Subject: Tracked tomato picking robot for teaching greenhouses

Hello,

We are the automation team of a greenhouse research and training centre. We need a tracked robot that picks tomatoes by itself, for demonstrations and student work at our own sites and at partner colleges. We expect to build about 20 a year in our workshop.

It should follow the red line on our floors, stop at the plants, find ripe fruit, pick it unbruised with its stalk and put it in a basket. Fruit weighs up to 0.3 kg and hangs from at least 20 mm of bare, upright stalk. The stalks are 700 to 1,300 mm above the floor and about 350 mm out from the machine's side. We work one row at a time. Our baskets measure 336 x 258 mm over the rim, are 80 mm high and hold 4 kg.

With the arm tucked in, the machine must stay within 750 mm wide and 1,200 mm long, and weigh no more than 100 kg. Floors are concrete, with lips up to 30 mm. It should travel at 0.25 m/s and turn on the spot at the end of a row.

Our chargers are 24 V. A charge should last four hours, and one person must be able to change the battery without lifting gear. The greenhouses are dry when it runs, so IP20 is enough.

Students will also fit their own tools, so the arm must end in an ISO 9409-1-31.5-4-M5 flange. They need a 12-inch monitor (VESA 75), a keyboard and a mouse on board.

Visitors stand close by. The emergency stop must follow ISO 13850, and nothing may restart by itself. The arm must not drop when power fails, and we must be able to free a trapped person without motor power.

Regards,
Greenhouse automation team

**Design reasoning**

**1. What the fruit and the row ask for**

A 0.3 kg tomato at about 1 g/cm³ is 83 mm across. With a deck 600 mm wide, the stalk is 300 + 350 = 650 mm from the waist axis. The tool must stay level there from 700 to 1,300 mm, and also reach the basket.

**2. Crop on one side, cameras on the other**

The arm stands on the centreline, the basket hangs at the front and the camera masts stand on the aisle side. From crop to basket the arm turns 90° and never passes a camera hood. The basket's middle is 611 mm from the waist.

Cameras on the tool would be at most 150 mm apart, the width of its head. On the masts they are 384 mm apart, which cuts the depth error for the same image error to about 40%. A small camera on the tool serves for the last approach.

**3. Four axes**

Waist, shoulder, elbow and wrist are enough, because stalks hang upright and the jaws close across them from any waist angle. With the tool fixed to the forearm, three axes would not do: between the lowest and the highest pick the forearm swings from 85° below level to 10° above it, and the wrist keeps the tool level.

The links are 390 and 295 mm, with 264 mm from wrist to jaw tips and the shoulder 820 mm up. At 650 mm out the stalk can be between about 580 and 1,430 mm high.

**4. Torque at full stretch**

Estimated masses are 8 kg for the upper arm, 2.5 for the forearm, 2.3 for the tool and 0.3 for the fruit.

| Joint | Needed | Rated |
|---|---|---|
| Shoulder | (8 x 0.15 + 2.5 x 0.56 + 2.3 x 0.82 + 0.3 x 0.94) x 9.81 = 47 N m | 60 N m |
| Elbow | (2.5 x 0.17 + 2.3 x 0.43 + 0.3 x 0.55) x 9.81 = 15 N m | 28 N m |
| Wrist | (2.3 x 0.13 + 0.3 x 0.25) x 9.81 = 3.7 N m | 8 N m |
| Waist | About 3 kg m² to turn; 40 N m gives 13 rad/s² | 40 N m |

Waist, shoulder and elbow use hollow 100:1 strain wave units with their own output bearings. At shoulder and elbow a 2:1 belt sets the motor beside the reducer. A 120 mm servo on the shoulder's own axis would run out through the far cheek, where the support bearing sits. The wrist has a 150:1 gearmotor in the forearm tube and a 34:20 belt.

The upper arm is two 6 mm plates, 94 mm high. Beside the servo's hole, the shoulder's 150 N m peak gives 150,000 / 14,900 mm³ = 10 MPa. The shoulder's stop pin runs at 58 mm radius and takes 150 / 0.058 = 2.6 kN from the drive. The arm's weight and the blow at full speed come on top and have to be worked out.

**5. Hold the stalk, not the fruit**

A hand round the fruit would have to open past 83 mm among its neighbours, and would squeeze what must not bruise. Instead, two silicone-padded fingers grip the stalk with 20 N. At a friction of 0.5 they hold 20 N against the fruit's 3 N.

Two blades just above the pads cut the stalk. Jaws and blades together take 14 mm of it. The grip point is 42 mm ahead of the tool's nose, so a round fruit just hangs clear; a flatter, wider one will touch the nose. Both blades work from one crank: 2 N m on a 9.5 mm throw gives 210 N on the crank's pin in mid-stroke, and more towards dead centre, where the blades close. That would cut a finger too, and no guard fits: with 6 mm of bare stalk to spare, a slot wide enough for a stalk lets a fingertip through to the blades. A safety laser scanner must drop the contactors when someone comes within the arm's reach, and the path behind the crop must be closed while the robot picks; the scanner's place and field have to be worked out.

**6. Tracks that climb lips and turn on the spot**

Sprocket and idler sit 88 mm higher than the road wheels, so the track meets a lip on a 43° slope. The belly clears the floor by 50 mm.

Turning 100 kg on the spot at a friction of 0.8 takes 0.8 x 981 x 0.384 / 4 = 75 N m. With the tracks 502 mm apart that is 150 N a side, or 9 N m at each sprocket; the gearmotors are rated at 20 N m. At 300°/s on a 60.5 mm radius the robot runs at 0.32 m/s.

If a track jams at the 50 N m peak, the idler sees 2 x 50 / 0.0605 = 1.65 kN. Its C45 axle then bends with 1,650 x 48 / 482 mm³ = 164 MPa at the 17 mm section.

Stretched out to the crop, the arm does not tip the robot: it pulls with 0.9 kg m about the track's outer edge, and the rest holds with about 23.

**7. Battery low, and out through the side**

A 24 V, 40 Ah pack gives 960 Wh, or 240 W for four hours. Computer, monitor, cameras and lamps take about 75 W. The pack weighs 10 kg and slides out over the track through a hatch with four screws. The hatch is on the crop side, so the robot must be driven out of the row first; with a flat battery, that takes the charger at its rear socket.

**8. Stopping, and letting go**

The stop button drops two contactors in series through a safety relay. Tracks, waist, shoulder, elbow and wrist have spring brakes, which then close. A separate reset must be pressed before power returns.

Five guarded buttons lift the brakes from the logic supply. With a flat battery only a plugged-in charger feeds them, too late for someone trapped, so they need a small back-up supply, still to be worked out. The four for the arm are dead until a knob at the rear is turned, so that nobody drops the arm by accident. The knob is fixed to its switch, because a key can get lost. Someone must hold the arm while its brake is lifted. In case a hand slips, resistors switched across the shoulder's and elbow's dead motors must let it sink slowly; their size has to be worked out.

The lead screw holds the jaws even without power, so an 18 mm knob on its end opens them by hand. At their 35 N peak the two jaws load the screw, at 30% efficiency, with 2 x 35 x 2 / (6.28 x 0.3) = 74 N mm. That is 8 N at the knob's rim, and the motor's drag comes on top.

**9. Cables through the joints**

Two 7 mm cables pass the waist through a 17 mm liner. Hard stops at ±153° limit their twist. These stops don't protect the hoods, so the controller raises the forearm there. Drivers in the upper arm, wrist motor and tool let one eight-core cable feed everything beyond the shoulder.

**10. Making twenty a year**

No piece justifies a mould or die.

- Hull and body: laser-cut and folded 5052 sheet, welded. The hull's sides are 8 mm because they carry the axles; the body's walls are 2 mm.
- Control box, hoods, head brackets and stop bracket: 5052 sheet, mostly folded, with clinch nuts where the sheet is too thin to tap.
- Tray and camera frame: sawn 6063 slotted profile.
- Arm, tool, deck, wheels and the hoods' base plates: mostly 6061 plate, tube and bar, laser-cut, turned or milled. Bearing seats and dowel holes that must agree are cut in one set-up.
- Axles and crank: C45. Blades: hardened 420 stainless. Grip gears: brass.
- Bought: motors, reducers, bearings, belts, tracks, electronics, basket.

**11. Assembly and service**

1. Weld and coat hull and body.
2. Fit drives, axles and wheels. Slide the idlers in, lever the tracks on, then tension them.
3. Screw on the body, fit its electrics and close it with the deck.
4. Build control box and tray, and fit the front sensors.
5. Mount the waist, then the arm and the tool, each built on the bench with its cables.
6. Slide in the battery and close the hatch.
7. Fit monitor, camera frame and stop station.
8. Plug in the leads through the control box's rear doorway, close its door, and screw the small cover on under the front leads.

The box's cover later lifts off with the outside leads in place; only the fan's lead has to be unplugged. Elbow and wrist motors slide 2 mm either way to tension their belts; the shoulder's slides with its plate.

**12. Check against the brief**

- Stalks at 700 to 1,300 mm, 350 mm out: met by geometry, about 580 to 1,430 mm.
- Fruit of 0.3 kg: met at full stretch for shoulder, elbow and wrist.
- 20 mm of bare stalk: met by geometry, 14 mm needed; whether cameras and arm aim within the 3 mm left above and below is to be tested.
- Unbruised picking, finding ripe fruit, line following: to be tested.
- Basket of 4 kg: met; its rim rests about 10 mm on each of two rails. Its 40 N, 142 mm ahead of the box, bend each side rail with 2.8 N m. The rail's 7.8 mm core alone, less a 5.5 mm screw hole, takes that at 2,830 / 51 mm³ = 55 MPa, against about 170 for 6063-T6.
- Width 750 mm: met, 656 mm over hoods and deck.
- Length 1,200 mm: met, 1,080 mm from tray to rear hood.
- Mass 100 kg: about 90 kg by estimate, over my own 80 kg budget; to be weighed.
- Speed 0.25 m/s: met, 0.32 m/s.
- Turning on the spot: met on torque.
- 30 mm lips: belly clears them; climbing to be tested.
- Four hours: to be tested.
- Battery change by one person: met, 10 kg, but from the crop side.
- Tool flange, 12-inch monitor on VESA 75, keyboard and mouse: met.
- 24 V chargers: the voltage fits; the buyer must be asked whether they suit lithium iron phosphate and keep to the socket's 10 A.
- IP20: met by geometry at the control box, but missed at the arm; a 12 mm finger must not pass. The 34 x 56 mm window for leads in the control box's front has a cover that leaves 88 - 77 = 11 mm for them, the holes in the upper arm's top are 10 mm wide, and a guard closes the arm next to the elbow, where the underside has to stay open for the folded forearm. But the strips that close the upper arm above and below start too far from the shoulder's drum: √(62² + 47²) - 65 = 12.8 mm lets a finger through to the belt. They must start 2 mm nearer, which leaves √(60² + 47²) - 65 = 11.2 mm. The tool's head is open in front for jaws and blades, and has a 14 x 22 mm window in its near end; whether a finger reaches anything live there is to be tested.
- Arm held when power fails: spring brakes on all four joints; to be tested. Those of shoulder, elbow and wrist act through a belt, so a broken belt lets that joint drop. The belts' breaking loads must be checked against each joint's peak torque, with a wide margin, and the belts changed at set intervals.
- Stop and reset: provided; to be tested to ISO 13850.
- Freeing a person without motor power: provided at the jaws and, while the battery has charge, at the tracks and the arm's joints, but missed at the blades, which the worm gear holds in place. They need a hand knob on the cutter's worm, which takes a gearmotor with a second shaft end. That end runs at motor speed and must pass the head's side, so its way out and its guard have to be worked out.

The blades' hand knob is not in the model that follows, nor are the safety laser scanner, the brake buttons' back-up supply, the longer strips on the upper arm and the resistors for shoulder and elbow. All of them hold up its release.

design.py (build123d, millimetres) builds the pieces and their assembly, and ends with product, the parts list, where each made piece names the folder of its shop programs. Its other words: bodies: what moves as one, the first standing still; joins: how the copies of a body hold; joints: a tree, each at 0 in the pose drawn; stops: copies that meet at the end of a range; loops: pins that close a linkage; couples: gears, screws, belts and cables; cables: drawn only; order: each copy with the way it comes from, and how far; show: about six seconds of the product at work; carries: the load of its use; yearly: how many are made in a year; spec: the ratings, loads, sizes and flows of such a product; drives: what moves each axis; tools: tool points with their payload. Part 1 of 6:

FILE: design.py
"""Tracked tomato picking robot: track base, body, control box with basket tray, stereo rig and four-axis arm."""
import functools
import math
from contextlib import contextmanager

from build123d import *


# ---------------------------------------------------------------- sizes
PITCH = {2.5: 0.45, 3: 0.5, 4: 0.7, 5: 0.8, 6: 1, 8: 1.25, 12: 1.75, 16: 1.5, 20: 1.5}  # ISO metric coarse, and fine for sockets and glands
CLEAR = {2.5: 2.9, 3: 3.4, 4: 4.5, 5: 5.5, 6: 6.6, 8: 9}  # ISO 273 medium
CLINCH = {3: (4.2, 6.3, 1.5), 4: (5.4, 7.9, 2)}  # self-clinching nuts: hole, body, height
BUSH_HOLE, BUSH_BORE, GROMMET_HOLE, RISER_HOLE = 14, 11, 20, 50  # for cable bushes, grommets, and the bush in the control box's floor
SOCKET_THREAD, SOCKET_NOSE, PLUG_L, ANGLE_PLUG = 16, (17, 3, 13), 48, (27, 28)  # M17 circular connectors: nose (diameter, from, to), and where a plug's cable leaves
SOCKET_FLANGE, SOCKET_SCREWS, SOCKET_BARREL, SOCKET_HOLE, SOCKET_FLAT = 25, 19, 10, 16.5, 2  # a flanged M17 socket, and the depth of its flat on a round wall
LEAD_PLUG, LEAD_PLUG_IN = (12, 7, 18), 7  # the flat plug in that socket's back; it passes the waist's liner beside the other cable
CLIPS = {"Cable clip": (6.6, 10, 1.2, 4, 11.5), "Conduit guide": (16, 12, 1.4, 5, 16)}  # P-clips: bore, width, band, screw, and its distance from the bore; the first squeezes a 7 mm cable
RUN, WIDE_RUN = 0.04, 0.1  # comes off a spigot or shaft that slips into its bore, and off a wide pilot
TIGHT = 0.01  # is left on a journal that a bearing is pressed onto, as k5
DOWEL_FIT = 0.02  # a dowel's hole is reamed so much under in the piece that holds it, and so much over in the piece that it locates

# hull: half width, and its side view as (y, z)
HULL_X, HULL_SIDE_T, HULL_T, LID_T, HULL_TOP, HULL_FLOOR = 195, 8, 3, 3, 205, 50  # the sides carry the axles
HULL_LINE = [(-316, HULL_TOP), (-335, 188), (-335, 130), (-260, HULL_FLOOR), (290, HULL_FLOOR), (340, 104), (340, HULL_TOP)]  # floor and tail
HULL_IN, LID_TOP, TAIL_Y = HULL_X - HULL_SIDE_T, HULL_TOP + LID_T, HULL_LINE[-1][0]
BAR_Y, BAR_SCREW_X, BAR_W, BAR_T = (-287, 318), (-105, 0, 105), 16, 8  # cross bars
LID_SCREW_Y = -215  # into the top edge of each side

# running gear; along an axle, z counts outward from the hull's side
WHEEL_R, TYRE_T, TYRE_W, WHEEL_IN, WHEEL_OUT = 58, 6, 20, 13, 99
TRACK_W, TRACK_T, RIB_H, LUG_H, LUG_W, LUGS = 90, 5, 5, 10, 40, 42
ROAD_Y, ROAD_Z, END_Y, END_Z = (-192, -64, 64, 192), WHEEL_R + TRACK_T + RIB_H, 287, 156
WHEEL_MID = (WHEEL_IN + WHEEL_OUT) / 2
CAP_SEAT, CAP_TOP, CAP_PCD = 85, 98.5, 48
POCKETS, POCKET_D, RIM_SEAT, SPROCKET_PCD, DRIVE_PCD, DRIVE_PILOT = 10, 22, 90, 40, 68, 50
SHAFT_FLANGE, SPROCKET_WEB, DRIVE_BEARING_Z, KEY_Z = 80, 92, 34, -HULL_SIDE_T - 16
GUARD_Y, GUARD_Z, GUARD_T, GUARD_POST = (-205, -175, -68, 68, 175, 205), 186, 4, 97
AXLE_STUD, AXLE_COLLAR, AXLE_COLLAR_D, AXLE_FLATS, AXLE_WASHER_T, WHEEL_SEAT = 27, 8, 36, 32, 2.5, 31.98  # the seat is N7 for a 6201 bearing
TAKE_UP, TENSION_L, TENSION_T, TENSION_THREAD = (-18, 6), 40, 12, 12  # the idler slides so far in for fitting the track, and out for tension

# body: half of its plan as (x, y), and the deck
BODY_LINE = [(110, -254), (190, -200), (190, 90), (250, 170), (250, 260), (190, 295)]
BODY_T, BAY_Z, FRAME_T, FRAME_W, DECK_T, DECK_TOP = 2, 232, 10, 22, 8, 484
BODY_H = DECK_TOP - DECK_T - FRAME_T - LID_TOP
DECK_LINE = [(235, -370), (300, -302), (300, 245), (235, 310)]
DECK_SCREWS = [(s * x, y) for s in (-1, 1) for x, y in ((179, -100), (179, 60), (120, 284))]  # all clear of the control box
DECK_BLANKS = [(-265, y) for y in (-108, -152, -264)]  # screws that close spare threads
BATTERY, BATTERY_AT, BATTERY_Z, STRAP_X, STRAP_SCREW = (300, 165, 185), (-18, -30), 250, (-90, 90), 99  # it slides out over the left track
BATTERY_LUG, BATTERY_SCREWS, BATTERY_SOCKET, BATTERY_PLUG = (100, 22, 3), [(-35, -13), (35, -13)], (-45, 50), (18, 38, 34)  # on its front
PLACARD_T, SONAR_Z, SONAR_EARS, SOCKET_Z = 1, 280, 38, 330
UPPER_SONAR_AT, SOUNDER_AT = (-88, 408), (25, 385)  # x and z on the front wall; y and z on the right wall
REAR_SWITCHES, REAR_SWITCH_Z = {"reset": (-160, 16.2), "selector": (-110, 22.3)}, 440  # x and hole; under the deck on the aisle side
LID_UNITS = {"Track driver": (-26, -210, 0), "Fuse holder": (122, -158, 0), "Fuse block": (102, -194, 0)}  # x, y, turn
CONTACTORS, CONTACTOR_SCREWS, WALL_PORT = [(-156, 345), (-156, 285)], 52, (22, 335)  # y and z on the right wall, through which their screws and a lead pass
FOOT_SOCKETS = [(130, 108), (130, 142)]  # in the lid, for the arm's two cables
LID_WINDOWS = [((-170, 64), (-171, -141)), ((-150, 110), (-100, 40)), ((-160, 160), (168, 275))]  # for cables and reach
HATCH, HATCH_LAP, HATCH_T = ((-168, 62), (16, 250)), (22, 7), 1.5  # y, and height over the lid; in the left wall, for fuses and battery
HATCH_SCREWS = [(y + s * HATCH_LAP[0] / 2, z) for s, y in zip((-1, 1), HATCH[0]) for z in (53, 213)]
DECK_WINDOWS = [((-160, 160), (-226, -130)), ((-170, 170), (-322, -264))]  # under the control box

# control box; z counts from the deck
BOX_X, BOX_T, BOX_H, BOX_REAR, BOX_FRONT, PANEL_Y, SHELF_Z, SLOPE_Y = 220, 1.5, 280, -120, -345, -332, 138, -308
BOX_IN = BOX_X - BOX_T
SIDE_SCREWS = {"cover": [(-208, 266)], "shelf": [(-305, 185), (-137, 185)], "chassis": [(-318, 56)], "rear": [(-134, 56)]}  # the rear ones pass through side and cover into the chassis
BOX_FEET, REAR_EAR = [(x, y) for x in (-195, 195) for y in (-305, -145)], 50  # the chassis has an ear of that width beside each rear foot
BOX_CABLE_HOLE, BOX_SPACER, BOARD_PLATE_T = (-40, -163), 12, 3
BOX_UNITS = {"Computer": [(92, -263, 0)], "Axis driver": [(x, -166, 90) for x in (20, 53)], "Converter": [(-160, -228, 90)],
             "Safety relay": [(-135, -175, 0)]}  # x, y, turn
BOARD, BOARD_AT, BOARD_LIFT = (110, 72, 1.6), (-68, -238), 8
BOARD_PLUGS = {"supply": (-48, 0), "USB": (40, 0), "fan": (-30, 29), "front lamp": (-14, 29), "rear lamp": (2, 29), "spot lamp": (18, 29),
               "right sonar": (-28, -29), "left sonar": (-10, -29), "front sonar": (8, -29), "upper sonar": (26, -29)}
BOARD_HOLES = [(x * (BOARD[0] / 2 - 4.5), y * (BOARD[1] / 2 - 4.5)) for x in (-1, 1) for y in (-1, 1)]
ISOLATOR_AT, ISOLATOR_SCREWS, ISOLATOR_WINDOW, ISOLATOR_PLATE, VENT_X = (-127, 70), 60, 49, ((-194, -84), (12, 130)), (-52, 12, 76)
DOORWAY, DOOR_SILL, DOOR_HEAD, DOOR_LAP = (-112, 190), 40, 132, (18, 24)  # in the rear wall
DOOR_SCREWS = [(x + s * DOOR_LAP[0] / 2, z) for s, x in zip((-1, 1), DOORWAY) for z in (DOOR_SILL + 10, DOOR_HEAD + 16)]
FAN_AT, FAN_SCREWS, BOX_PORTS = (-165, 92), 50, [(x, DOOR_SILL) for x in (-97, -72, -6, 90, 115)]  # the ports are split between sill and door
LEAD_COVER, LEAD_COVER_SCREWS = ((132, 198), (26, 77)), [(140, 55), (190, 55)]  # over the front window, whose top is at 88: too low a gap for a finger
TRAY_TOP, TRAY_FRONT, TRAY_CROSS_Y, LIP_SCREW_Y = 254, -625, -358, -343
TRAY_RAIL_X, TRAY_RAIL_L = BOX_IN - 10, BOX_REAR - BOX_T - TRAY_FRONT - 20
TRAY_CROSS_AT, TRAY_CROSS_L, END_THREAD = TRAY_CROSS_Y - TRAY_FRONT - 20, 2 * TRAY_RAIL_X - 20, {5: 18, 8: 24}
LAMP_X, LINE_CAMERA_X, BRACKET_SCREWS, BRACKET_T = -68, 146, 44, 3

# camera rig and monitor
RIG_X, RIG_Y, POST_Y, MAST_Y, BEAM_Z, BEAM_L, HOOD_Z = -240, 112, 83, 178, 843, 450, 1103
POST_L, MAST_L = BEAM_Z - 15 - DECK_TOP, HOOD_Z - 4 - BEAM_Z - 15
SLOT = {20: (6.2, 1.6, 11, 6.1, 1.5, 4.2), 30: (8.2, 2.1, 16.6, 9, 2.1, 6.8)}  # opening, lip, width, depth, web, core: slot 6 and slot 8
GUSSET, GUSSET_T, GUSSET_HOLE = 28, 4.5, 17
SIGN_TOP, SIGN_BOTTOM, SIGN_T = (215, 862), (100, 530), 3  # half width and height of each edge
SIGN_SCREW_Y, SIGN_LOW_Z = 182, 545
HOOD_LINE = [(63, 0), (85, 0), (162, 58), (72, 122), (-30, 122), (-52, 92), (-52, 22), (-25, 0), (-3, 0)]  # outward from the mast, and up
HOOD_BACK, HOOD_TIP, HOOD_CHIN, HOOD_T, BASE_T = -115, 110, 80, 1, 3
HOOD_SCREWS = [(x, u) for x in (-100, 65) for u in (-14, 74)]
HEAD_SCREWS, HEAD_DROP = [(-25, 42), (25, 42)], (22, 67)
CAMERA_AT, HOOD_LAMP_AT, CAMERA_SCREWS, HOOD_PORT = (56, 14), (56, 47), 22, (-68, 30)
LAMP_LEAD_DROP, TIE_Z = [(HOOD_PORT[0], HOOD_PORT[1] + 3, -35), (-28, 30, -95)], (935, 960)  # the slant of a hood lamp's lead, with a ferrite on it, and its ties on the mast
STOP_X, STOP_Y, STOP_LOW, STOP_FEET, STOP_AT = (-12, 66), 150, 650, [(0, 115), (0, 135)], (24, 783)  # a bracket under the beam's rear end, facing back
STOP_BOX, STOP_SCREWS, RELEASES = (68, 27, 53, 2.5), [(-20, -27), (20, 27)], {"waist": (46, 686), "shoulder": (46, 708), "tracks": (5, 661)}
STAND_Y, STAND_T, STAND_FEET, MONITOR_Z, VESA = 248, 3, [(-70, 228), (70, 228)], 215, 75

# arm; each link has x along it and z along its joint's axis, toward the near side
ARM_Y, WAIST_Z, TURRET_Z, SHOULDER_Z, UPPER_L, FORE_L = 125, 650, 735, 820, 390, 295
WAIST_POSE, SHOULDER_POSE, ELBOW_POSE, WRIST_POSE = -12, 62, -42, -20
REDUCER = {  # hollow strain wave units
    20: dict(od=95, flange=8, pcd=84, screw=3, body=74, depth=25.5, out=19, length=51.5, bore=21, shaft=26, face=62, out_pcd=46, out_n=8, end=34, in_pcd=27.5),
    25: dict(od=115, flange=9, pcd=102, screw=4, body=90, depth=27.5, out=21, length=55.5, bore=29, shaft=35, face=76, out_pcd=57, out_n=12, end=42, in_pcd=35.5)}
R20, R25 = REDUCER[20], REDUCER[25]
INPUT_Z = {size: r["out"] + 1 - r["length"] for size, r in REDUCER.items()}
FOOT_PILOT, FOOT_PCD, FOOT_T, COLUMN_D, COLUMN_PCD, COLUMN_WEB, COLUMN_PORT_Z = 80, 110, 10, 106, 90, 27, 52
STATOR_Z, ROTOR_END, BRAKE_Z, BRAKE_L, BRAKE_PCD, PEDESTAL_PORT_Z = -47, -57.5, -80, 18, 57, -135  # below the waist reducer's seat
BRAKE_D, BRAKE_PILOT, BRAKE_RIB_T, ENCODER_T, STATOR_LEAD_WAY = 64, 2, 8, 4, (0, -34)
ENCODER_Z = BRAKE_Z - BOARD_LIFT - ENCODER_T
WAIST_STOP, STOP_SCREW_ANGLE, STOP_TOOTH = 153, 135, 14  # 3 degrees past the controller's limits, a tooth under the column meets a screw's head
PILOT_DEPTH, TURRET_PILOT, COLUMN_DOWEL = 0.7, (76, 3), (45, 0)  # of the recesses for the reducers' output faces, and between column and turret plate
TURRET_T, TURRET_U, CHEEK_IN, CHEEK_T, CHEEK_COVER_T, CHEEK_COVER_PCD = 15, (-50, 65), 42 - PILOT_DEPTH, 10, 2, 116
CHEEK_SCREW_U, CHEEK_DOWEL_U = (-18, 0, 18, 45), (-42, 58)  # the dowels bear the shoulder's torque
SHOULDER_STOPS, STOP_PIN, STOP_PIN_R, STOP_PIN_ANGLE = (-3, 113), (8, 40, 19), 58, 72  # 3 degrees past the controller's limits; the pin's diameter, length and depth in the drum
GUIDE_AT, GUIDE_LIFT = (5, -67), 5  # the conduit slides through a guide on the near cheek
DRUM_R, ELBOW_R, ARM_IN, ARM_OUT, ARM_HALF, STRIP_T = 65, 51, 30, 36, 47, 3
STRIP_START, TOP_STRIP_END, LOW_STRIP_END, STRIP_SCREW_X, STRIP_HOLE_X = 62, 345, 305, (75, 170, 260, 335), (124, 214, 304)
MOTOR_PLATE_Z, MOTOR_PLATE_T, MOTOR_PLATE_SCREW_X, SERVO_PCD, MOTOR_CAP_PCD, MOTOR_CAP_END, CONDUIT_Z = -11, 8, (93, 150), 40, 79, 126, 66
MOTOR_CAP_D, MOTOR_CAP_FLANGE, CAP_SLOT, SERVO_OUTLET = 70, 88, 22, 16  # the servo's lead leaves so far above its case
DRUM_SCREW_ANGLES, DRUM_PCD, DRUM_BORE, TRUNNION_T, BELT_WINDOW = range(45, 316, 54), 115, 104, 4, 26
ELBOW_SEAT, ELBOW_DISC_T, ELBOW_SCREW_ANGLES, ELBOW_PCD, ELBOW_CASE_TOP = 13.5, 8, range(0, 360, 60), 87, 69
ELBOW_CASE_END, ELBOW_CASE_HALF, ELBOW_CASE_SCREWS = -130, 28, [(x, s * 23.5) for x in (-122, -58) for s in (-1, 1)]
ELBOW_FOOT, ELBOW_FOOT_T, ELBOW_FOOT_SCREWS = ((-134, -92), (-46, -4)), 6, [(-122, -38), (-102, -38)]  # a lug on the case's lower side
ELBOW_REDUCER_TURN = 15  # its flange's screws lie between the disc's
ELBOW_GUARD, ELBOW_GUARD_SCREWS = [(284, 0), (303, 0), (325, 25), (325, 2 * ARM_HALF - 0.5)], [(293, -20), (293, 20)]  # its section, up from the bottom strip
RELEASE_AT, SWITCH_SCREWS = (283, 37.5), 26
WRIST_RELEASE_AT, ELBOW_DRIVER_X = (259, 0), 204  # the wrist brake's button on the far plate, and the elbow's driver on the bottom strip
LEAD_HOLE, BUS_CLIP_AT, ARM_PORT, BELT_TAKE_UP = 6, (78, -27), (210, 0), 2  # each belt's motor slides so far either way
STRIP_PORT = BUS_CLIP_AT[0], MOTOR_PLATE_Z + MOTOR_PLATE_T + CLIPS["Cable clip"][0] / 2 + CLIPS["Cable clip"][2]  # in line with the clip on the motor plate
BELTS = {"shoulder": (3, 9, 48, 24, 116), "elbow": (3, 9, 40, 20, 100), "wrist": (5, 25, 34, 20, 57)}  # HTD pitch, width, teeth of both pulleys and belt
CUP_D, CUP_FLANGE, CUP_H, CUP_PCD, CASE_T, CASE_SCREW_L = 22, 38, 7, 31, 2.5, 35  # the bright bearing cups float in the belt cases' tops until their screws are tightened
HUB_HALF, HUB_NOSE, HUB_WEB, TUBE_D, TUBE_BORE, TUBE_END = 29, 72, 6, 55, 44, 195
SPIGOT_L, SPIGOT_BORE, HUB_BORE_L, HUB_CHANNEL = 32, 34, 50, ((38, 64), (-10, 10), -8)  # both of the forearm tube's ends are bonded on spigots and pinned
BLOCK_END, BLOCK_Z, BLOCK_FLOOR, WRIST_R, WRIST_OUT, WRIST_CASE_TOP, GEAR_HEAD_SCREWS, GEAR_HEAD_PILOT = 254, 23, -18, 33, 29, 66, 22, 14
CASE_SEAT, BEARING_SEAT, CHEEK_SEAT, PIN_HOLE = 18.99, 23.99, 36.99, 4.97  # press fits for 698, F6901 and 6805 bearings and the 5 mm dowel
TUBE_PIN_X, TOOL_CABLE_OUT = (HUB_NOSE + SPIGOT_L / 2, TUBE_END - SPIGOT_L / 2), 33  # the tool's cable is tied along the forearm's far side
COVER_T, TUBE_FLAT, TUBE_FLAT_END, TUBE_WINDOW, TUBE_PORT_X = 2, 24.5, 160, (75, 112), 83  # a covered window over the wrist motor's sockets
TUBE_COVER_SCREWS, TUBE_CLIP_AT = [(118, -8), (118, 8)], (152, -6)  # as seen from the far side
WRIST_COVER_END, WRIST_COVER_T, WRIST_COVER_SCREWS = 266, 1.5, [(x, s * 17) for x in (201, 219, 237) for s in (-1, 1)]
BLOCK_SCREWS, BLOCK_DOWELS = [[(x, y) for x in xs for y in (-23.5, 23.5)] for xs in ((TUBE_END + 14, BLOCK_END - 8), (228,))]
WRIST_CASE_POST, WRIST_CASE_SCREWS = -41, [(-93.5, -17), (-93.5, 17), (-41, -7), (-41, 7)]  # two of them in a post inside the belt's loop

# tool; its head has x forward, y toward the far side and z up
FLANGE_X, FLANGE_PCD, FLANGE_PILOT, PLUG_END, PLUG_SCREW_X = 38, 31.5, 20, 54, 48  # ISO 9409-1-31.5-4-M5, with its 5 mm pin
TOOL_D, TOOL_BORE, NOSE_SEAT, TOOL_START, TOOL_END, NOSE_L, EYE_SCREW_X = 48, 36, 39, 42, 206, 6, (176, 190)
TOOL_SOCKET_X, TOOL_PORT_X, TOOL_FLAT, TOOL_FLAT_X = 78, 102, 20, (64, 182)  # socket and bush on a flat along the tube's far side
TOOL_WINDOW, TOOL_COVER_LAP = ((122, 172), (-11, 11)), 9
TOOL_DRIVER_X, TOOL_DRIVER_FACE, TOOL_DRIVER_SOCKETS, TOOL_DRIVER_ANGLE = (112, 180), -5, range(128, 161, 8), 230  # its sockets face the window; the angle is its screw's
HEAD_X, HEAD_Y, HEAD_FLOOR, HEAD_DECK, HEAD_TOP, HEAD_END_T = (91, 180), 75, 22, 28, 77, 6
HEAD_FIX_X, HEAD_EDGE_X, HEAD_WINDOW, HEAD_PORT = (105, 155), (112, 146), (126, 60), (TOOL_PORT_X, 46)  # the port is in the floor
HEAD_CORNER, SKIRT_TOP, SKIRT_T, SKIRT_SCREWS = 5, 47, 1.5, [(x, 43) for x in (106, 165)]
RAIL_X, RAIL_H, RAIL_PITCH, CARRIAGE, CARRIAGE_SCREWS, CARRIAGE_MID = 170, 6.5, 20, (20, 28.9, 10), (15, 10), 15  # miniature profile rail, size 9
SCREW_AT, MESH_ANGLE, GEAR_MODULE, GEAR_TEETH, GRIP_FACE = (153, 47.5), 12, 0.8, 26, 8
NUT_BORE, MOTOR_GEAR_BORE, SCREW_GEAR_BORE, HEAD_COVER_T, GRIP_BRACKET_T, GRIP_FOOT_Y = 12.03, 4.03, 8, 1, 2, (30, 45)
GRIP_OPEN, GRIP_POSE, PAD_T, FINGER_Y, FINGER_H, FINGER_ARM, JAW_X, JAW_Z = 45, 20, 6, (5, 23.5), 17.5, (11, 19), (228, 264), (50, 59)  # a side
GRIP_KNOB = (18, 79, 91)  # on the lead screw's near end: diameter, from, to
FRUIT_D = 83  # of a 0.3 kg tomato
STALK_X = TOOL_END + NOSE_L + math.ceil(FRUIT_D / 2)  # gripped here, it hangs clear of the nose on a stalk of any length
PIVOT_X, BLADE_Z, BLADE_L, BLADE_T, BLADE_ARM, LEVER_ANGLE = 198, 60, 64, 2, 24, -66  # the blades lie just above the jaws and end behind their tips
BLADE_POST_X, BLADE_POST_SCREW_X, THRUST_T, PIVOT_D, PIVOT_THREAD = (184, 205), (189, 200), 1, 8, (6, 9)
CRANK_X, THROW, CUTTER_BOX, CUTTER_SCREWS = 108, 9.5, (25, 52, 24), [(x, y) for x in (-8.5, 8.5) for y in (-21, 21)]
CRANK_PIN_D, CRANK_PIN_SEAT, CRANK_PIN_L, CRANK_WEB_T = 7, 6, 4.5, 3  # where the links run, and where it is pressed into the eccentric
BRIDGE_Z, BRIDGE_SPAN, BRIDGE_SEAT, BRIDGE_SINK = (70, 76), 36, 18.99, 3.5  # over the crank, with a press fit for a 6800 bearing

# boxed electrical units: length, width, height, fixing screw, terminals
UNITS = {"Track driver": (140, 70, 38, 4, 10), "Fuse holder": (60, 26, 30, 4, 3), "Fuse block": (72, 36, 32, 4, 10), "Contactor": (64, 44, 56, 4, 5),
         "Computer": (156, 112, 55, 4, 12), "Axis driver": (52, 26, 85, 3, 6), "Converter": (62, 54, 30, 3, 4), "Safety relay": (60, 23, 42, 3, 6),
         "Elbow driver": (56, 40, 22, 3, 4), "Monitor supply": (50, 48, 24, 3, 3)}

# ---------------------------------------------------------------- features
UP, CUT = (Align.CENTER, Align.CENTER, Align.MIN), Mode.SUBTRACT
X, Y, Z = Vector(1, 0, 0), Vector(0, 1, 0), Vector(0, 0, 1)
FLIP, CENTRE = Rot(180, 0, 0), [(0, 0)]


def polar(r, angle):
    return r * math.cos(math.radians(angle)), r * math.sin(math.radians(angle))


def circle_of(pcd, count, start=0, at=(0, 0)):
    return shifted([polar(pcd / 2, start + 360 * k / count) for k in range(count)], at)


def square_of(pitch, at=(0, 0)):
    return circle_of(pitch * math.sqrt(2), 4, 45, at)


def pair_of(pitch, at=(0, 0), turn=0):
    return circle_of(pitch, 2, turn, at)


def shifted(spots, by):
    return [(x + by[0], y + by[1]) for x, y in spots]


def both_sides(half):
    return half + [(-x, y) for x, y in half[::-1]]


def facing(way, points):
    """Places on a face, each with its z pointing out of it."""
    return [Plane(origin=p, z_dir=way).location for p in points]


def frame_at(origin, x_dir, z_dir):
    return Plane(origin=origin, x_dir=x_dir, z_dir=z_dir).location


def above(z, spots=CENTRE):
    return [Pos(x, y, z) for x, y in spots]


def below(z, spots=CENTRE):
    return [Pos(x, y, z) * FLIP for x, y in spots]


def drill(d, depth, places):
    with Locations(*places):
        Cylinder(d / 2, depth, align=(Align.CENTER, Align.CENTER, Align.MAX), mode=CUT)


def tap_drill(m):
    return round(m - PITCH[m], 1)


def tap(m, depth, places):
    """A blind thread; its core hole runs three pitches on."""
    drill(m, depth, places)
    drill(tap_drill(m), depth + 3 * PITCH[m], places)


def countersink(m, depth, places):
    """A clearance hole for an ISO 10642 head."""
    drill(CLEAR[m], depth, places)
    with Locations(*places):
        Cone(0.5 * m, 1.12 * m, 0.62 * m, align=(Align.CENTER, Align.CENTER, Align.MAX), mode=CUT)


def fit_hole(d, depth, places, edge=0.5):
    """A reamed or bored hole with its lead-in."""
    drill(d, depth, places)
    with Locations(*places):
        Cone(d / 2, d / 2 + edge, edge, align=(Align.CENTER, Align.CENTER, Align.MAX), mode=CUT)


def spigot(d, length, places, edge=0.5):
    """A milled pilot with its lead-in."""
    with Locations(*places):
        Cylinder(d / 2, length - edge, align=UP)
        with Locations((0, 0, length - edge)):
            Cone(d / 2, d / 2 - edge, edge, align=UP)


def rod(d, z0, z1, spots=CENTRE, plane=Plane.XY, mode=Mode.ADD):
    with Locations(*[plane.location * p for p in above(z0, spots)]):
        Cylinder(d / 2, z1 - z0, align=UP, mode=mode)


def block(xs, ys, zs, mode=Mode.ADD):
    with Locations((sum(xs) / 2, sum(ys) / 2, sum(zs) / 2)):
        Box(abs(xs[1] - xs[0]), abs(ys[1] - ys[0]), abs(zs[1] - zs[0]), mode=mode)


def prism(sketch, z0, z1, plane=Plane.XY, mode=Mode.ADD):
    extrude(plane.offset(z0) * sketch, amount=z1 - z0, dir=plane.z_dir, mode=mode)


def take_up_slots(wide, z0, z1, spots):
    """In which a belt's motor slides along x."""
    with BuildSketch() as slots:
        with Locations(*spots):
            SlotCenterToCenter(2 * BELT_TAKE_UP, wide)
    prism(slots.sketch, z0, z1, mode=CUT)


def outline(points, r=0):
    face = Face(Wire.make_polygon(points))
    return face.fillet_2d(r, face.vertices()) if r else face


def rectangle(xs, ys, r=0):
    return outline([(xs[0], ys[0]), (xs[1], ys[0]), (xs[1], ys[1]), (xs[0], ys[1])], r)


def half_section(outside, inside=(), edge=0.5):
    """Half section of a turned piece from its steps (diameter, from, to); corners that lead in from either end are chamfered."""
    side = lambda steps: [(d / 2, z) for d, z0, z1 in steps for z in (z0, z1)]
    outer, inner = side(outside), side(inside or [(0, outside[0][1], outside[-1][2])])
    leads = lambda line, sign: [r > 0 and all(sign * r > sign * q for q, _ in (line[k + 1:] if k % 2 else line[:k])) for k, (r, _) in enumerate(line)]
    corners, leading = outer + inner[::-1], leads(outer, 1) + leads(inner, -1)[::-1]
    points = []
    for k, corner in enumerate(corners):
        p = Vector(corner)
        a, b = Vector(corners[k - 1]) - p, Vector(corners[(k + 1) % len(corners)]) - p
        broken = leading[k] and b.cross(a).Z > 0 and min(a.length, b.length) >= 2.9 * edge
        points += [p + a.normalized() * edge, p + b.normalized() * edge] if broken else [p]
    return Plane.XZ * outline(points)


def folded(points, t, r):
    """Section of a bent sheet that lies t thick to the left of a line of points, with inside radius r."""
    points = [Vector(p) for p in points]
    ways = [(b - a).normalized() for a, b in zip(points, points[1:])]
    sides = []
    for gap in (0, t):
        at, edges = points[0] + Z.cross(ways[0]) * gap, []
        for corner, a, b in zip(points[1:], ways, ways[1:]):
            turn = math.atan2(a.cross(b).Z, a.dot(b))
            radius = r + t if turn > 0 else -r
            centre = corner - a * abs(radius * math.tan(turn / 2)) + Z.cross(a) * radius
            arc = [centre - Z.cross(w) * (radius - gap) for w in (a, (a + b).normalized(), b)]
            edges += [Edge.make_line(at, arc[0]), Edge.make_three_point_arc(*arc)]
            at = arc[2]
        sides += edges + [Edge.make_line(at, points[-1] + Z.cross(ways[-1]) * gap)]
    return Face(Wire(sides + [Edge.make_line(p, p + Z.cross(w) * t) for p, w in ((points[0], ways[0]), (points[-1], ways[-1]))]))


def flange(corner, out, leg, length, height, t):
    """A square flange with its reliefs: corner is the middle of its outer edge, out the way that the sheet runs there, leg the way that it folds."""
    plane = Plane(origin=corner, x_dir=out, z_dir=out.cross(leg))
    relief, root = 1.5 * t, 3 * t
    prism(rectangle((-root, 1), (-1, t + 0.1)), -length / 2 - relief, length / 2 + relief, plane, CUT)
    prism(folded([(-root, 0), (0, 0), (0, height)], t, t), -length / 2, length / 2, plane)


class Loop:
    """The line of a belt round wheels (x, y, radius), anticlockwise from where it meets the first."""

    def __init__(self, wheels):
        self.wheels, self.leaves, self.runs = wheels, [], []
        for (x0, y0, r0), (x1, y1, r1) in zip(wheels, wheels[1:] + wheels[:1]):
            span = math.hypot(x1 - x0, y1 - y0)
            self.leaves.append(math.atan2(y1 - y0, x1 - x0) - math.acos((r0 - r1) / span))
            self.runs.append(math.sqrt(span ** 2 - (r0 - r1) ** 2))
        self.wraps = [(a - self.leaves[k - 1]) % math.tau for k, a in enumerate(self.leaves)]
        self.length = sum(self.runs) + sum(w * r for w, (_, _, r) in zip(self.wraps, wheels))

    def at(self, s, out):
        s %= self.length
        for (x, y, r), leave, wrap, run in zip(self.wheels, self.leaves, self.wraps, self.runs):
            if s <= wrap * r + run + 1e-9:
                a, on = leave - max(wrap - s / r, 0), max(s - wrap * r, 0)
                return x + (r + out) * math.cos(a) - on * math.sin(a), y + (r + out) * math.sin(a) + on * math.cos(a)
            s -= wrap * r + run

    def face(self, out=0):
        edges, s = [], 0
        for (_, _, r), wrap, run in zip(self.wheels, self.wraps, self.runs):
            edges.append(Edge.make_three_point_arc(*[self.at(s + k * wrap * r / 2, out) for k in range(3)]))
            s += wrap * r + run
            edges.append(Edge.make_line(self.at(s - run, out), self.at(s, out)))
        return Face(Wire(edges))


def centre_distance(pitch, _, big, small, teeth):
    free = pitch * (teeth - (big + small) / 2)
    return (free + math.sqrt(free ** 2 - 8 * (pitch * (big - small) / math.tau) ** 2)) / 4


CENTRES = {joint: centre_distance(*belt) for joint, belt in BELTS.items()}
SHOULDER_MOTOR, ELBOW_MOTOR, WRIST_MOTOR = (CENTRES["shoulder"], 0), (UPPER_L - CENTRES["elbow"], 0), (FORE_L - CENTRES["wrist"], 0)
ELBOW, WRIST = (UPPER_L, 0), (FORE_L, 0)
CHAMFERS = [[Vector(s * x, y, SONAR_Z - LID_TOP) for x, y in BODY_LINE[:2]][::s] for s in (1, -1)]  # left and right
SONAR_PLACES = [Plane(origin=(a + b) / 2, x_dir=Z, z_dir=(b - a).cross(Z)).location for a, b in CHAMFERS]
SOCKET_PLACE = Plane(origin=(90, BODY_LINE[-1][1], SOCKET_Z - LID_TOP), x_dir=Z, z_dir=Y).location
UPPER_SONAR = frame_at((UPPER_SONAR_AT[0], BODY_LINE[0][1], UPPER_SONAR_AT[1] - LID_TOP), Z, -Y)
SOUNDER = frame_at((-BODY_LINE[1][0], SOUNDER_AT[0], SOUNDER_AT[1] - LID_TOP), Z, -X)
WALL_PORTS = [SONAR_PLACES[0], SOCKET_PLACE], [SONAR_PLACES[1], UPPER_SONAR, SOUNDER]  # left and right


def unit_screws(name, x=0, y=0, turn=0):
    return pair_of(UNITS[name][0] + 10, (x, y), turn)


def clip_screw(name, at, turn=0):
    return shifted([polar(CLIPS[name][4], turn)], at)


# ---------------------------------------------------------------- hull and running gear
def make_hull_side():
    with BuildPart() as p:
        prism(outline(HULL_LINE, 2 * HULL_T), 0, HULL_SIDE_T)
        prism(rectangle((HULL_LINE[0][0] + 1, TAIL_Y), (HULL_TOP - 8, HULL_TOP)), 0, HULL_SIDE_T)
        with BuildSketch():
            with Locations((END_Y + sum(TAKE_UP) / 2, END_Z)):
                SlotCenterToCenter(TAKE_UP[1] - TAKE_UP[0], 12.3)
        extrude(amount=HULL_SIDE_T, mode=CUT)
        drill(12.3, HULL_SIDE_T, above(HULL_SIDE_T, [(y, ROAD_Z) for y in ROAD_Y]))
        drill(DRIVE_PILOT + 0.3, HULL_SIDE_T, above(HULL_SIDE_T, [(-END_Y, END_Z)]))
        drill(CLEAR[5], HULL_SIDE_T, above(HULL_SIDE_T, circle_of(DRIVE_PCD, 4, 45, (-END_Y, END_Z))))
        drill(CLEAR[6], HULL_SIDE_T, above(HULL_SIDE_T, [(y, GUARD_Z) for y in GUARD_Y]))
        tap(4, 9, facing(Y, [(LID_SCREW_Y, HULL_TOP, HULL_SIDE_T / 2)]))
    return p.part


def tension_screw(s):
    return facing(Y, [(s * (HULL_IN - TENSION_T / 2), TAIL_Y, END_Z)])


def make_hull_belly():
    with BuildPart() as p:
        prism(folded(HULL_LINE, HULL_T, HULL_T), -HULL_IN, HULL_IN, Plane.YZ)
        drill(CLEAR[6], HULL_T, tension_screw(1) + tension_screw(-1))
    return p.part


def make_cross_bar():
    """Welded to the sides from below only, so that the lid lies flat."""
    with BuildPart() as p:
        Box(2 * HULL_IN, BAR_W, BAR_T, align=UP)
        drill(6, BAR_T, above(BAR_T, [(x, 0) for x in BAR_SCREW_X]))
    return p.part


def make_tension_block():
    """The idler's nut. A screw through the hull's tail draws it back, and its tip runs into the window."""
    with BuildPart() as p:
        prism(rectangle((-13, TENSION_L), (-13, 13), 2), 0, TENSION_T)
        prism(rectangle((10, TENSION_L - TENSION_THREAD), (-5, 5), 2), 0, TENSION_T, mode=CUT)
        drill(12, TENSION_T, above(TENSION_T))
        drill(6, TENSION_THREAD, facing(X, [(TENSION_L, 0, TENSION_T / 2)]))
    return p.part


def make_stub_axle():
    """M12 through the hull, spanner flats, and a journal for two 6201 bearings with a DIN 471 groove."""
    seat = WHEEL_MID - 10
    with BuildPart() as p:
        revolve(half_section([(12, -AXLE_STUD, 0), (AXLE_COLLAR_D, 0, AXLE_COLLAR), (17, AXLE_COLLAR, seat), (12, seat, seat + 20), (11.5, seat + 20, seat + 21.1),
                              (12, seat + 21.1, seat + 24)], edge=0.8), Axis.Z)
        for s in (-1, 1):
            block((-AXLE_COLLAR_D / 2, AXLE_COLLAR_D / 2), (s * AXLE_FLATS / 2, s * AXLE_COLLAR_D), (0, AXLE_COLLAR), CUT)
    return p.part


def make_wheel():
    """Twin rims that straddle the track's lugs."""
    rim, inner, outer = 2 * (WHEEL_R - TYRE_T), WHEEL_IN + TYRE_W, WHEEL_OUT - TYRE_W
    with BuildPart() as p:
        revolve(half_section([(rim, WHEEL_IN, inner), (40, inner, outer), (rim, outer, WHEEL_OUT)],
                             [(96, WHEEL_IN, inner - 4), (26, inner - 4, WHEEL_MID - 10), (WHEEL_SEAT, WHEEL_MID - 10, CAP_SEAT), (96, CAP_SEAT, WHEEL_OUT)]), Axis.Z)
        drill(4, CAP_SEAT - outer, above(CAP_SEAT, circle_of(CAP_PCD, 3, 90)))
    return p.part


def make_tyre():
    with BuildPart() as p:
        with BuildSketch():
            Circle(WHEEL_R)
            Circle(WHEEL_R - TYRE_T, mode=CUT)
        extrude(amount=TYRE_W)
    return p.part


def make_hub_cap():
    """Its spigot holds the bearings' outer rings."""
    start = WHEEL_MID + 10
    with BuildPart() as p:
        revolve(half_section([(31.9, start, CAP_SEAT), (62, CAP_SEAT, CAP_TOP)], [(27, start, CAP_TOP - 3), (0, CAP_TOP - 3, CAP_TOP)]), Axis.Z)
        countersink(4, CAP_TOP - CAP_SEAT, above(CAP_TOP, circle_of(CAP_PCD, 3, 90)))
    return p.part


def make_sprocket():
    """A drum with ten pockets that drive the track's lugs."""
    inner, outer = WHEEL_IN + TYRE_W, WHEEL_OUT - TYRE_W
    with BuildPart() as p:
        revolve(half_section([(RIM_SEAT + 0.09, WHEEL_IN, inner), (2 * WHEEL_R, inner, WHEEL_OUT)],
                             [(84, WHEEL_IN, SHAFT_FLANGE), (20, SHAFT_FLANGE, SPROCKET_WEB), (96, SPROCKET_WEB, WHEEL_OUT)]), Axis.Z)
        drill(POCKET_D, outer - inner, below(inner, circle_of(2 * WHEEL_R, POCKETS, 90 + 180 / POCKETS)))
        drill(CLEAR[6], SPROCKET_WEB - SHAFT_FLANGE, above(SPROCKET_WEB, circle_of(SPROCKET_PCD, 4, 45)))
    return p.part


def make_sprocket_rim():
    with BuildPart() as p:
        revolve(half_section([(2 * WHEEL_R, 0, TYRE_W)], [(RIM_SEAT, 0, TYRE_W)]), Axis.Z)
    return p.part


def make_sprocket_shaft():
    """Runs in two 6204 bearings; its end has a DIN 6885 keyway for the gearbox's hollow output."""
    z, journal = DRIVE_BEARING_Z, 20 + TIGHT
    with BuildPart() as p:
        revolve(half_section([(18 - RUN / 2, KEY_Z - 13, z - 5), (journal, z - 5, z - 1.3), (19, z - 1.3, z), (journal, z, z + 28), (26, z + 28, SHAFT_FLANGE - 8),
                              (54, SHAFT_FLANGE - 8, SHAFT_FLANGE), (20 - RUN, SHAFT_FLANGE, SPROCKET_WEB)]), Axis.Z)
        drill(6, 8, above(SHAFT_FLANGE, circle_of(SPROCKET_PCD, 4, 45)))
        with BuildSketch(Plane.YZ.offset(5.5)):
            with Locations((0, KEY_Z)):
                SlotOverall(20, 6, rotation=90)
        extrude(amount=5, mode=CUT)
    return p.part


def make_bearing_housing():
    z = DRIVE_BEARING_Z
    with BuildPart() as p:
        revolve(half_section([(DRIVE_PILOT, -1.5, 0), (80, 0, 7), (56, 7, z + 33)],
                             [(40, -1.5, z), (47, z, z + 28), (49.5, z + 28, z + 29.85), (47, z + 29.85, z + 33)]), Axis.Z)
        drill(CLEAR[5], 7, above(7, circle_of(DRIVE_PCD, 4, 45)))
    return p.part


def make_guard_rail():
    reach, low, high = END_Y - WHEEL_R - 4, 160, 210
    with BuildPart() as p:
        prism(outline([(-reach, low), (reach, low), (reach + 8, GUARD_Z + 6), (reach + 22, high), (-reach - 22, high), (-reach - 8, GUARD_Z + 6)], 3), 0, GUARD_T)
        drill(CLEAR[6], GUARD_T, above(GUARD_T, [(y, GUARD_Z) for y in GUARD_Y]))
    return p.part


def make_guard_post():
    with BuildPart() as p:
        revolve(half_section([(14, 0, GUARD_POST)]), Axis.Z)
        tap(6, 16, above(GUARD_POST) + below(0))
    return p.part


def make_track():
    """Endless corded rubber: ribs outside, a row of drive lugs inside."""
    cord = WHEEL_R + TRACK_T / 2
    loop = Loop([(-END_Y, END_Z, cord), (ROAD_Y[0], ROAD_Z, cord), (ROAD_Y[-1], ROAD_Z, cord), (END_Y, END_Z, cord)])
    step, skin = loop.length / LUGS, TRACK_T / 2
    tooth = lambda s, root, tip, base, high: outline([loop.at(s + u, h) for u, h in ((-root, base), (0, base), (root, base), (tip, high), (-tip, high))])
    with BuildPart() as p:
        prism(loop.face(skin), -TRACK_W / 2, TRACK_W / 2)
        prism(loop.face(-skin), -TRACK_W / 2, TRACK_W / 2, mode=CUT)
        prism(Sketch([tooth(k * step / 2, 6.5, 5, 1, skin + RIB_H) for k in range(2 * LUGS)]), -TRACK_W / 2, TRACK_W / 2)
        prism(Sketch([tooth((k + 0.5) * step, 12.5, 5, 0, -skin - LUG_H) for k in range(LUGS)]), -LUG_W / 2, LUG_W / 2)
    return p.part


# ---------------------------------------------------------------- body and deck
STRAP_SCREWS = [spot for x in STRAP_X for spot in pair_of(2 * STRAP_SCREW, (x, 0), 90)]
LID_NUTS = shifted(STRAP_SCREWS, BATTERY_AT) + [s for name, at in LID_UNITS.items() for s in unit_screws(name, *at)]
LID_SCREWS = pair_of(HULL_X + HULL_IN, (0, LID_SCREW_Y))


def make_hull_lid():
    with BuildPart() as p:
        prism(rectangle((-HULL_X, HULL_X), (HULL_LINE[0][0], TAIL_Y), 3), 0, LID_T)
        prism(Sketch([rectangle(*window, 12) for window in LID_WINDOWS]), 0, LID_T, mode=CUT)
        drill(SOCKET_THREAD + 0.3, LID_T, above(LID_T, FOOT_SOCKETS))
        drill(CLEAR[6], LID_T, above(LID_T, [(x, y) for x in BAR_SCREW_X for y in BAR_Y]))
        drill(CLEAR[4], LID_T, above(LID_T, LID_SCREWS))
        drill(CLINCH[4][0], LID_T, above(LID_T, LID_NUTS))
    return p.part


def on_hatch(out=0):
    return facing(X, [(BODY_LINE[1][0] + out, y, z) for y, z in HATCH_SCREWS])


def on_wall(s, spots):
    return facing(X * s, [(s * BODY_LINE[1][0], y, z - LID_TOP) for y, z in spots])


def rear_switch(name):
    return frame_at((REAR_SWITCHES[name][0], BODY_LINE[-1][1], REAR_SWITCH_Z - LID_TOP), -X, Y)


CONTACTOR_SPOTS = [spot for at in CONTACTORS for spot in pair_of(CONTACTOR_SCREWS, at)]


def body_wall(s, ports):
    """Half of the body; at the rear it steps out over the track."""
    section = folded([(0, BODY_LINE[0][1]), *BODY_LINE, (0, BODY_LINE[-1][1])], BODY_T, BODY_T)
    prism(section if s > 0 else section.mirror(Plane.YZ), 0, BODY_H)
    block((s * (BODY_LINE[-1][0] - 4), s * 300), (BODY_LINE[2][1] - 3, 300), (0, BAY_Z - LID_TOP), CUT)
    for port in ports:
        drill(24, BODY_T, [port])
        drill(CLINCH[3][0], BODY_T, [port * spot for spot in above(0, pair_of(SONAR_EARS))])


def make_left_body_wall():
    with BuildPart() as p:
        body_wall(1, WALL_PORTS[0])
        prism(rectangle(*HATCH, 6), BODY_LINE[1][0] - BODY_T, BODY_LINE[1][0], Plane.YZ, CUT)
        drill(CLINCH[4][0], BODY_T, on_hatch())
    return p.part


def make_hatch():
    with BuildPart() as p:
        prism(rectangle(*[(low - lap, high + lap) for (low, high), lap in zip(HATCH, HATCH_LAP)], 6), 0, HATCH_T)
        drill(CLEAR[4], HATCH_T, above(HATCH_T, HATCH_SCREWS))
    return p.part


def make_right_body_wall():
    with BuildPart() as p:
        body_wall(-1, WALL_PORTS[1])
        drill(CLEAR[4], BODY_T, on_wall(-1, CONTACTOR_SPOTS))
        drill(GROMMET_HOLE, BODY_T, on_wall(-1, [WALL_PORT]))
        for name, (_, hole) in REAR_SWITCHES.items():
            drill(hole, BODY_T, [rear_switch(name)])
        prism(rectangle((-1.6, 1.6), (0, 13)), -BODY_T, 0, Plane(rear_switch("selector")), CUT)  # notch against turning, as IEC 60947-5-1
    return p.part


def make_left_bay_floor():
    (x0, y0), flare, corner, (_, y1) = BODY_LINE[2:]
    inside, top = x0 - BODY_T, BAY_Z - LID_TOP
    with BuildPart() as p:
        prism(folded([(flare[0], top), (inside, top), (inside, 0)], BODY_T, BODY_T), 2.5 - y1, 2.5 - y0, Plane.XZ)
        prism(outline([(inside, y0 - 2.5), (x0 + 4, y0 - 2.5), flare, corner, (x0 + 4, y1 - 2.5), (inside, y1 - 2.5)]), 0, top, mode=Mode.INTERSECT)
    return p.part


def make_right_bay_floor():
    return mirror(make_left_bay_floor(), Plane.YZ)


def make_top_frame():
    with BuildPart() as p:
        with BuildSketch():
            Polygon(*both_sides(BODY_LINE), align=None)
            offset(amount=-FRAME_W, kind=Kind.INTERSECTION, mode=CUT)
        extrude(amount=FRAME_T)
        drill(8, FRAME_T, above(FRAME_T, DECK_SCREWS))
    return p.part


GUSSET_FEET = [(RIG_X + s * (10 + GUSSET_HOLE), RIG_Y + y) for y in (-POST_Y, POST_Y) for s in (-1, 1)]


def make_deck():
    with BuildPart() as p:
        prism(outline(both_sides(DECK_LINE), 6), -DECK_T, 0)
        countersink(8, DECK_T, above(0, DECK_SCREWS))
        drill(FOOT_PILOT + 0.3, DECK_T, above(0, [(0, ARM_Y)]))
        drill(6, DECK_T, above(0, circle_of(FOOT_PCD, 6, 0, (0, ARM_Y)) + BOX_FEET))
        drill(5, DECK_T, above(0, GUSSET_FEET + STAND_FEET))
        drill(4, DECK_T, above(0, DECK_BLANKS))
        prism(Sketch([rectangle(*window, 12) for window in DECK_WINDOWS]), -DECK_T, 0, mode=CUT)
        tap(4, 10, facing(-Y, [(x + s * BRACKET_SCREWS / 2, DECK_LINE[0][1], -DECK_T / 2) for x in (LAMP_X, LINE_CAMERA_X) for s in (-1, 1)]))
    return p.part


TRAY_H, STRAP_FOOT = BATTERY_Z - LID_TOP, STRAP_SCREW + 8
STRAP_W, STRAP_HALF, STRAP_LOW, STRAP_HIGH = 25, BATTERY[1] / 2 + 1 + BODY_T, 2 * BODY_T - TRAY_H, BATTERY[2] + 1 + BODY_T


def on_battery(spots, out=0):
    """On the front of the battery or of its tray; z counts from the battery's underside."""
    return [Plane(origin=(BATTERY[0] / 2 + out, y, z), x_dir=Y, z_dir=X).location for y, z in spots]


def top_hat(half, low, high):
    """A sheet's section from foot to foot; low and high are its upper faces."""
    return folded([(STRAP_FOOT, low), (half, low), (half, high), (-half, high), (-half, low), (-STRAP_FOOT, low)], BODY_T, BODY_T)


def make_battery_tray():
    """Holds the battery above the hatch's sill and the track; the battery's lug is screwed to its front flange."""
    half = BATTERY[0] / 2
    with BuildPart() as p:
        prism(top_hat(BATTERY[1] / 2, BODY_T - TRAY_H, 0), -half, half, Plane.YZ)
        flange((half, 0, 0), X, -Z, BATTERY_LUG[0] + 10, BATTERY_LUG[1] + 2, BODY_T)
        drill(CLEAR[4], BODY_T, above(BODY_T - TRAY_H, STRAP_SCREWS))
        drill(CLINCH[4][0], BODY_T, on_battery(BATTERY_SCREWS))
    return p.part


def make_battery_strap():
    """A hoop of flat bar that the battery slides through, with 1 mm of room."""
    with BuildPart() as p:
        prism(top_hat(STRAP_HALF, STRAP_LOW, STRAP_HIGH), -STRAP_W / 2, STRAP_W / 2, Plane.YZ)
        drill(CLEAR[4], BODY_T, above(STRAP_LOW, pair_of(2 * STRAP_SCREW, turn=90)))
    return p.part


def make_front_placard():
    with BuildPart() as p:
        with BuildSketch():
            RectangleRounded(214, 170, 2)
        extrude(amount=PLACARD_T)
    return p.part

def make_side_placard():
    start, corner, end = [Vector(-x, y) for x, y in BODY_LINE[2:5]]
    with BuildPart() as p:
        prism(folded([start + (corner - start) * 0.04, corner, end - Y * 3], PLACARD_T, 2 * BODY_T), 0, 190)
    return p.part


def make_rating_plate():
    with BuildPart() as p:
        with BuildSketch():
            RectangleRounded(80, 30, 2)
        extrude(amount=PLACARD_T)
    return p.part


LAMP_UP, BRACKET_SONAR, LINE_CAMERA_UP = 66, -29, 28  # from the middle of the deck's edge


def make_lamp_bracket():
    with BuildPart() as p:
        prism(outline([(-22, -55), (22, -55), (32, -10), (32, 30), (16, LAMP_UP + 16), (-16, LAMP_UP + 16), (-32, 30), (-32, -10)], 6), 0, BRACKET_T)
        drill(CLEAR[4], BRACKET_T, above(BRACKET_T, pair_of(BRACKET_SCREWS)))
        drill(CLEAR[3], BRACKET_T, above(BRACKET_T, pair_of(CAMERA_SCREWS, (0, LAMP_UP))))
        drill(24, BRACKET_T, above(BRACKET_T, [(0, BRACKET_SONAR)]))
        drill(3, BRACKET_T, above(BRACKET_T, pair_of(SONAR_EARS, (0, BRACKET_SONAR))))
    return p.part


def make_camera_bracket():
    with BuildPart() as p:
        prism(rectangle((-30, 30), (-8, LINE_CAMERA_UP + 14), 4), 0, BRACKET_T)
        drill(CLEAR[4], BRACKET_T, above(BRACKET_T, pair_of(BRACKET_SCREWS)))
        drill(CLEAR[3], BRACKET_T, above(BRACKET_T, pair_of(CAMERA_SCREWS, (0, LINE_CAMERA_UP))))
    return p.part


# ---------------------------------------------------------------- control box and tray
def side_places(piece, x, sides=(-1, 1)):
    return [place for s in sides for place in facing(X * s, [(s * x, y, z) for y, z in SIDE_SCREWS[piece]])]


def on_panel(spots, out=0):
    return [Plane(origin=(x, PANEL_Y - out, z), x_dir=X, z_dir=-Y).location for x, z in spots]


def on_rear(spots, out=0):
    return [Plane(origin=(x, BOX_REAR + out, z), x_dir=X, z_dir=Y).location for x, z in spots]


def make_box_chassis():
    """Front panel with the air inlet, floor, and the door's sill. Each side is screwed to it at the front and at the rear."""
    rear, sill = BOX_REAR - 4, BOX_REAR + BOX_T
    with BuildPart() as p:
        prism(folded([(PANEL_Y, SHELF_Z), (PANEL_Y, 0), (sill, 0), (sill, DOOR_SILL)], BOX_T, BOX_T), -BOX_IN, BOX_IN, Plane.YZ)
        for s, jamb in zip((-1, 1), DOORWAY):
            flange((s * BOX_IN, PANEL_Y, 85), X * s, Y, 86, 26, BOX_T)
            block((jamb - s, s * BOX_X), (rear, sill), (0, DOOR_SILL), CUT)
            block((s * (BOX_IN - BOX_T), s * BOX_X), (rear - REAR_EAR - 1.5 * BOX_T, rear), (0, BOX_T), CUT)
            flange((s * (BOX_IN - BOX_T), rear - REAR_EAR / 2, 0), X * s, Z, REAR_EAR, SIDE_SCREWS["rear"][0][1] + 10, BOX_T)  # inside the cover's flange
        drill(CLINCH[4][0], BOX_T, side_places("chassis", BOX_IN) + side_places("rear", BOX_IN - BOX_T))
        drill(GROMMET_HOLE, BOX_T, on_rear(BOX_PORTS, BOX_T))
        with BuildSketch(Plane.XZ.offset(-PANEL_Y)):
            with Locations(*[(x, 78) for x in VENT_X]):
                with GridLocations(1, 9, 1, 10):
                    SlotOverall(52, 4.5)
            with Locations(ISOLATOR_AT):
                RectangleRounded(ISOLATOR_WINDOW, ISOLATOR_WINDOW, 2)
            with Locations((165, 60)):  # leads of the lamp, front sonar, line camera and mouse
                RectangleRounded(34, 56, 6)
        extrude(amount=-BOX_T, mode=CUT)
        drill(CLINCH[3][0], BOX_T, on_panel(square_of(ISOLATOR_SCREWS, ISOLATOR_AT) + LEAD_COVER_SCREWS))
        drill(CLEAR[6], BOX_T, above(BOX_T, BOX_FEET))
        drill(RISER_HOLE + 1, BOX_T, above(BOX_T, [BOX_CABLE_HOLE]))
    return p.part


def make_isolator_plate():
    with BuildPart() as p:
        with BuildSketch():
            add(rectangle(*ISOLATOR_PLATE, 2))
            with Locations(ISOLATOR_AT):
                RectangleRounded(ISOLATOR_WINDOW, ISOLATOR_WINDOW, 2, mode=CUT)
        extrude(amount=BOX_T)
        drill(CLEAR[3], BOX_T, above(BOX_T, square_of(ISOLATOR_SCREWS, ISOLATOR_AT)))
    return p.part


def make_left_box_side():
    rest = TRAY_TOP - 20  # the tray's rail lies on the front flange
    with BuildPart() as p:
        prism(outline([(BOX_REAR, 0), (BOX_REAR, BOX_H), (SLOPE_Y, BOX_H), (BOX_FRONT, BOX_H + BOX_FRONT - SLOPE_Y), (BOX_FRONT, 0)]), BOX_IN, BOX_X, Plane.YZ)
        flange((BOX_X, BOX_FRONT, rest / 2), -Y, -X, rest, 18, BOX_T)
        drill(CLEAR[4], BOX_T, [place for piece in SIDE_SCREWS for place in side_places(piece, BOX_X, [1])])
    return p.part


def make_right_box_side():
    return mirror(make_left_box_side(), Plane.YZ)


def make_box_shelf():
    """Lid of the electronics, and the floor of the open slot above them."""
    with BuildPart() as p:
        prism(folded([(-BOX_IN, 198), (-BOX_IN, SHELF_Z), (BOX_IN, SHELF_Z), (BOX_IN, 198)], BOX_T, BOX_T), -BOX_REAR + 4, -PANEL_Y + 8, Plane.XZ)
        flange((0, PANEL_Y - 8, SHELF_Z + BOX_T), -Y, -Z, 2 * BOX_IN - 24, 10, BOX_T)
        drill(CLINCH[4][0], BOX_T, side_places("shelf", BOX_IN))
    return p.part


TRAY_ENDS = [(s * TRAY_RAIL_X, TRAY_TOP - 10) for s in (-1, 1)]
LIP_SCREWS = [(s * TRAY_RAIL_X, LIP_SCREW_Y) for s in (-1, 1)]


def make_box_cover():
    """Rear wall, top, slope, and the lip that holds the tray's rails down. The doorway is open at its foot, so that the cover comes off over the leads."""
    lip = TRAY_TOP + BOX_T
    with BuildPart() as p:
        prism(folded([(BOX_REAR, 1), (BOX_REAR, BOX_H), (SLOPE_Y, BOX_H), (SLOPE_Y + lip - BOX_H, lip), (LIP_SCREW_Y - 8, lip)], BOX_T, BOX_T), -BOX_IN, BOX_IN, Plane.YZ)
        (top_y, _), (_, low_z) = SIDE_SCREWS["cover"] + SIDE_SCREWS["rear"]
        for s in (-1, 1):
            flange((s * BOX_IN, top_y, BOX_H), X * s, -Z, 96, 23, BOX_T)
            flange((s * BOX_IN, BOX_REAR, low_z + 14), X * s, -Y, 100, 24, BOX_T)
        drill(CLINCH[4][0], BOX_T, side_places("cover", BOX_IN) + on_rear(DOOR_SCREWS))
        drill(CLEAR[4], BOX_T, side_places("rear", BOX_IN))
        drill(CLEAR[5], BOX_T, on_rear(TRAY_ENDS) + above(lip, LIP_SCREWS))
        drill(CLEAR[4], BOX_T, on_rear(square_of(FAN_SCREWS, FAN_AT)))
        prism(rectangle(DOORWAY, (-10, DOOR_HEAD), 6), -BOX_REAR, BOX_T - BOX_REAR, Plane.XZ, CUT)
        with BuildSketch(Plane.XZ.offset(-BOX_REAR)):  # air outlet
            with Locations(FAN_AT):
                with GridLocations(1, 7, 1, 7):
                    SlotOverall(40, 4.5)
        extrude(amount=BOX_T, mode=CUT)
    return p.part


def make_box_door():
    """With it off, a hand reaches the sockets under the shelf, and made-up leads are laid into the sill's notches."""
    (x0, x1), (side, top) = DOORWAY, DOOR_LAP
    with BuildPart() as p:
        prism(rectangle((x0 - side, x1 + side), (DOOR_SILL, DOOR_HEAD + top), 3), 0, BOX_T)
        drill(GROMMET_HOLE, BOX_T, above(BOX_T, BOX_PORTS))
        drill(CLEAR[4], BOX_T, above(BOX_T, DOOR_SCREWS))
    return p.part


def make_lead_cover():
    """Closes the front window under the leads, once their plugs are through."""
    with BuildPart() as p:
        prism(rectangle(*LEAD_COVER, 2), 0, BOX_T)
        drill(CLEAR[3], BOX_T, above(BOX_T, LEAD_COVER_SCREWS))
    return p.part
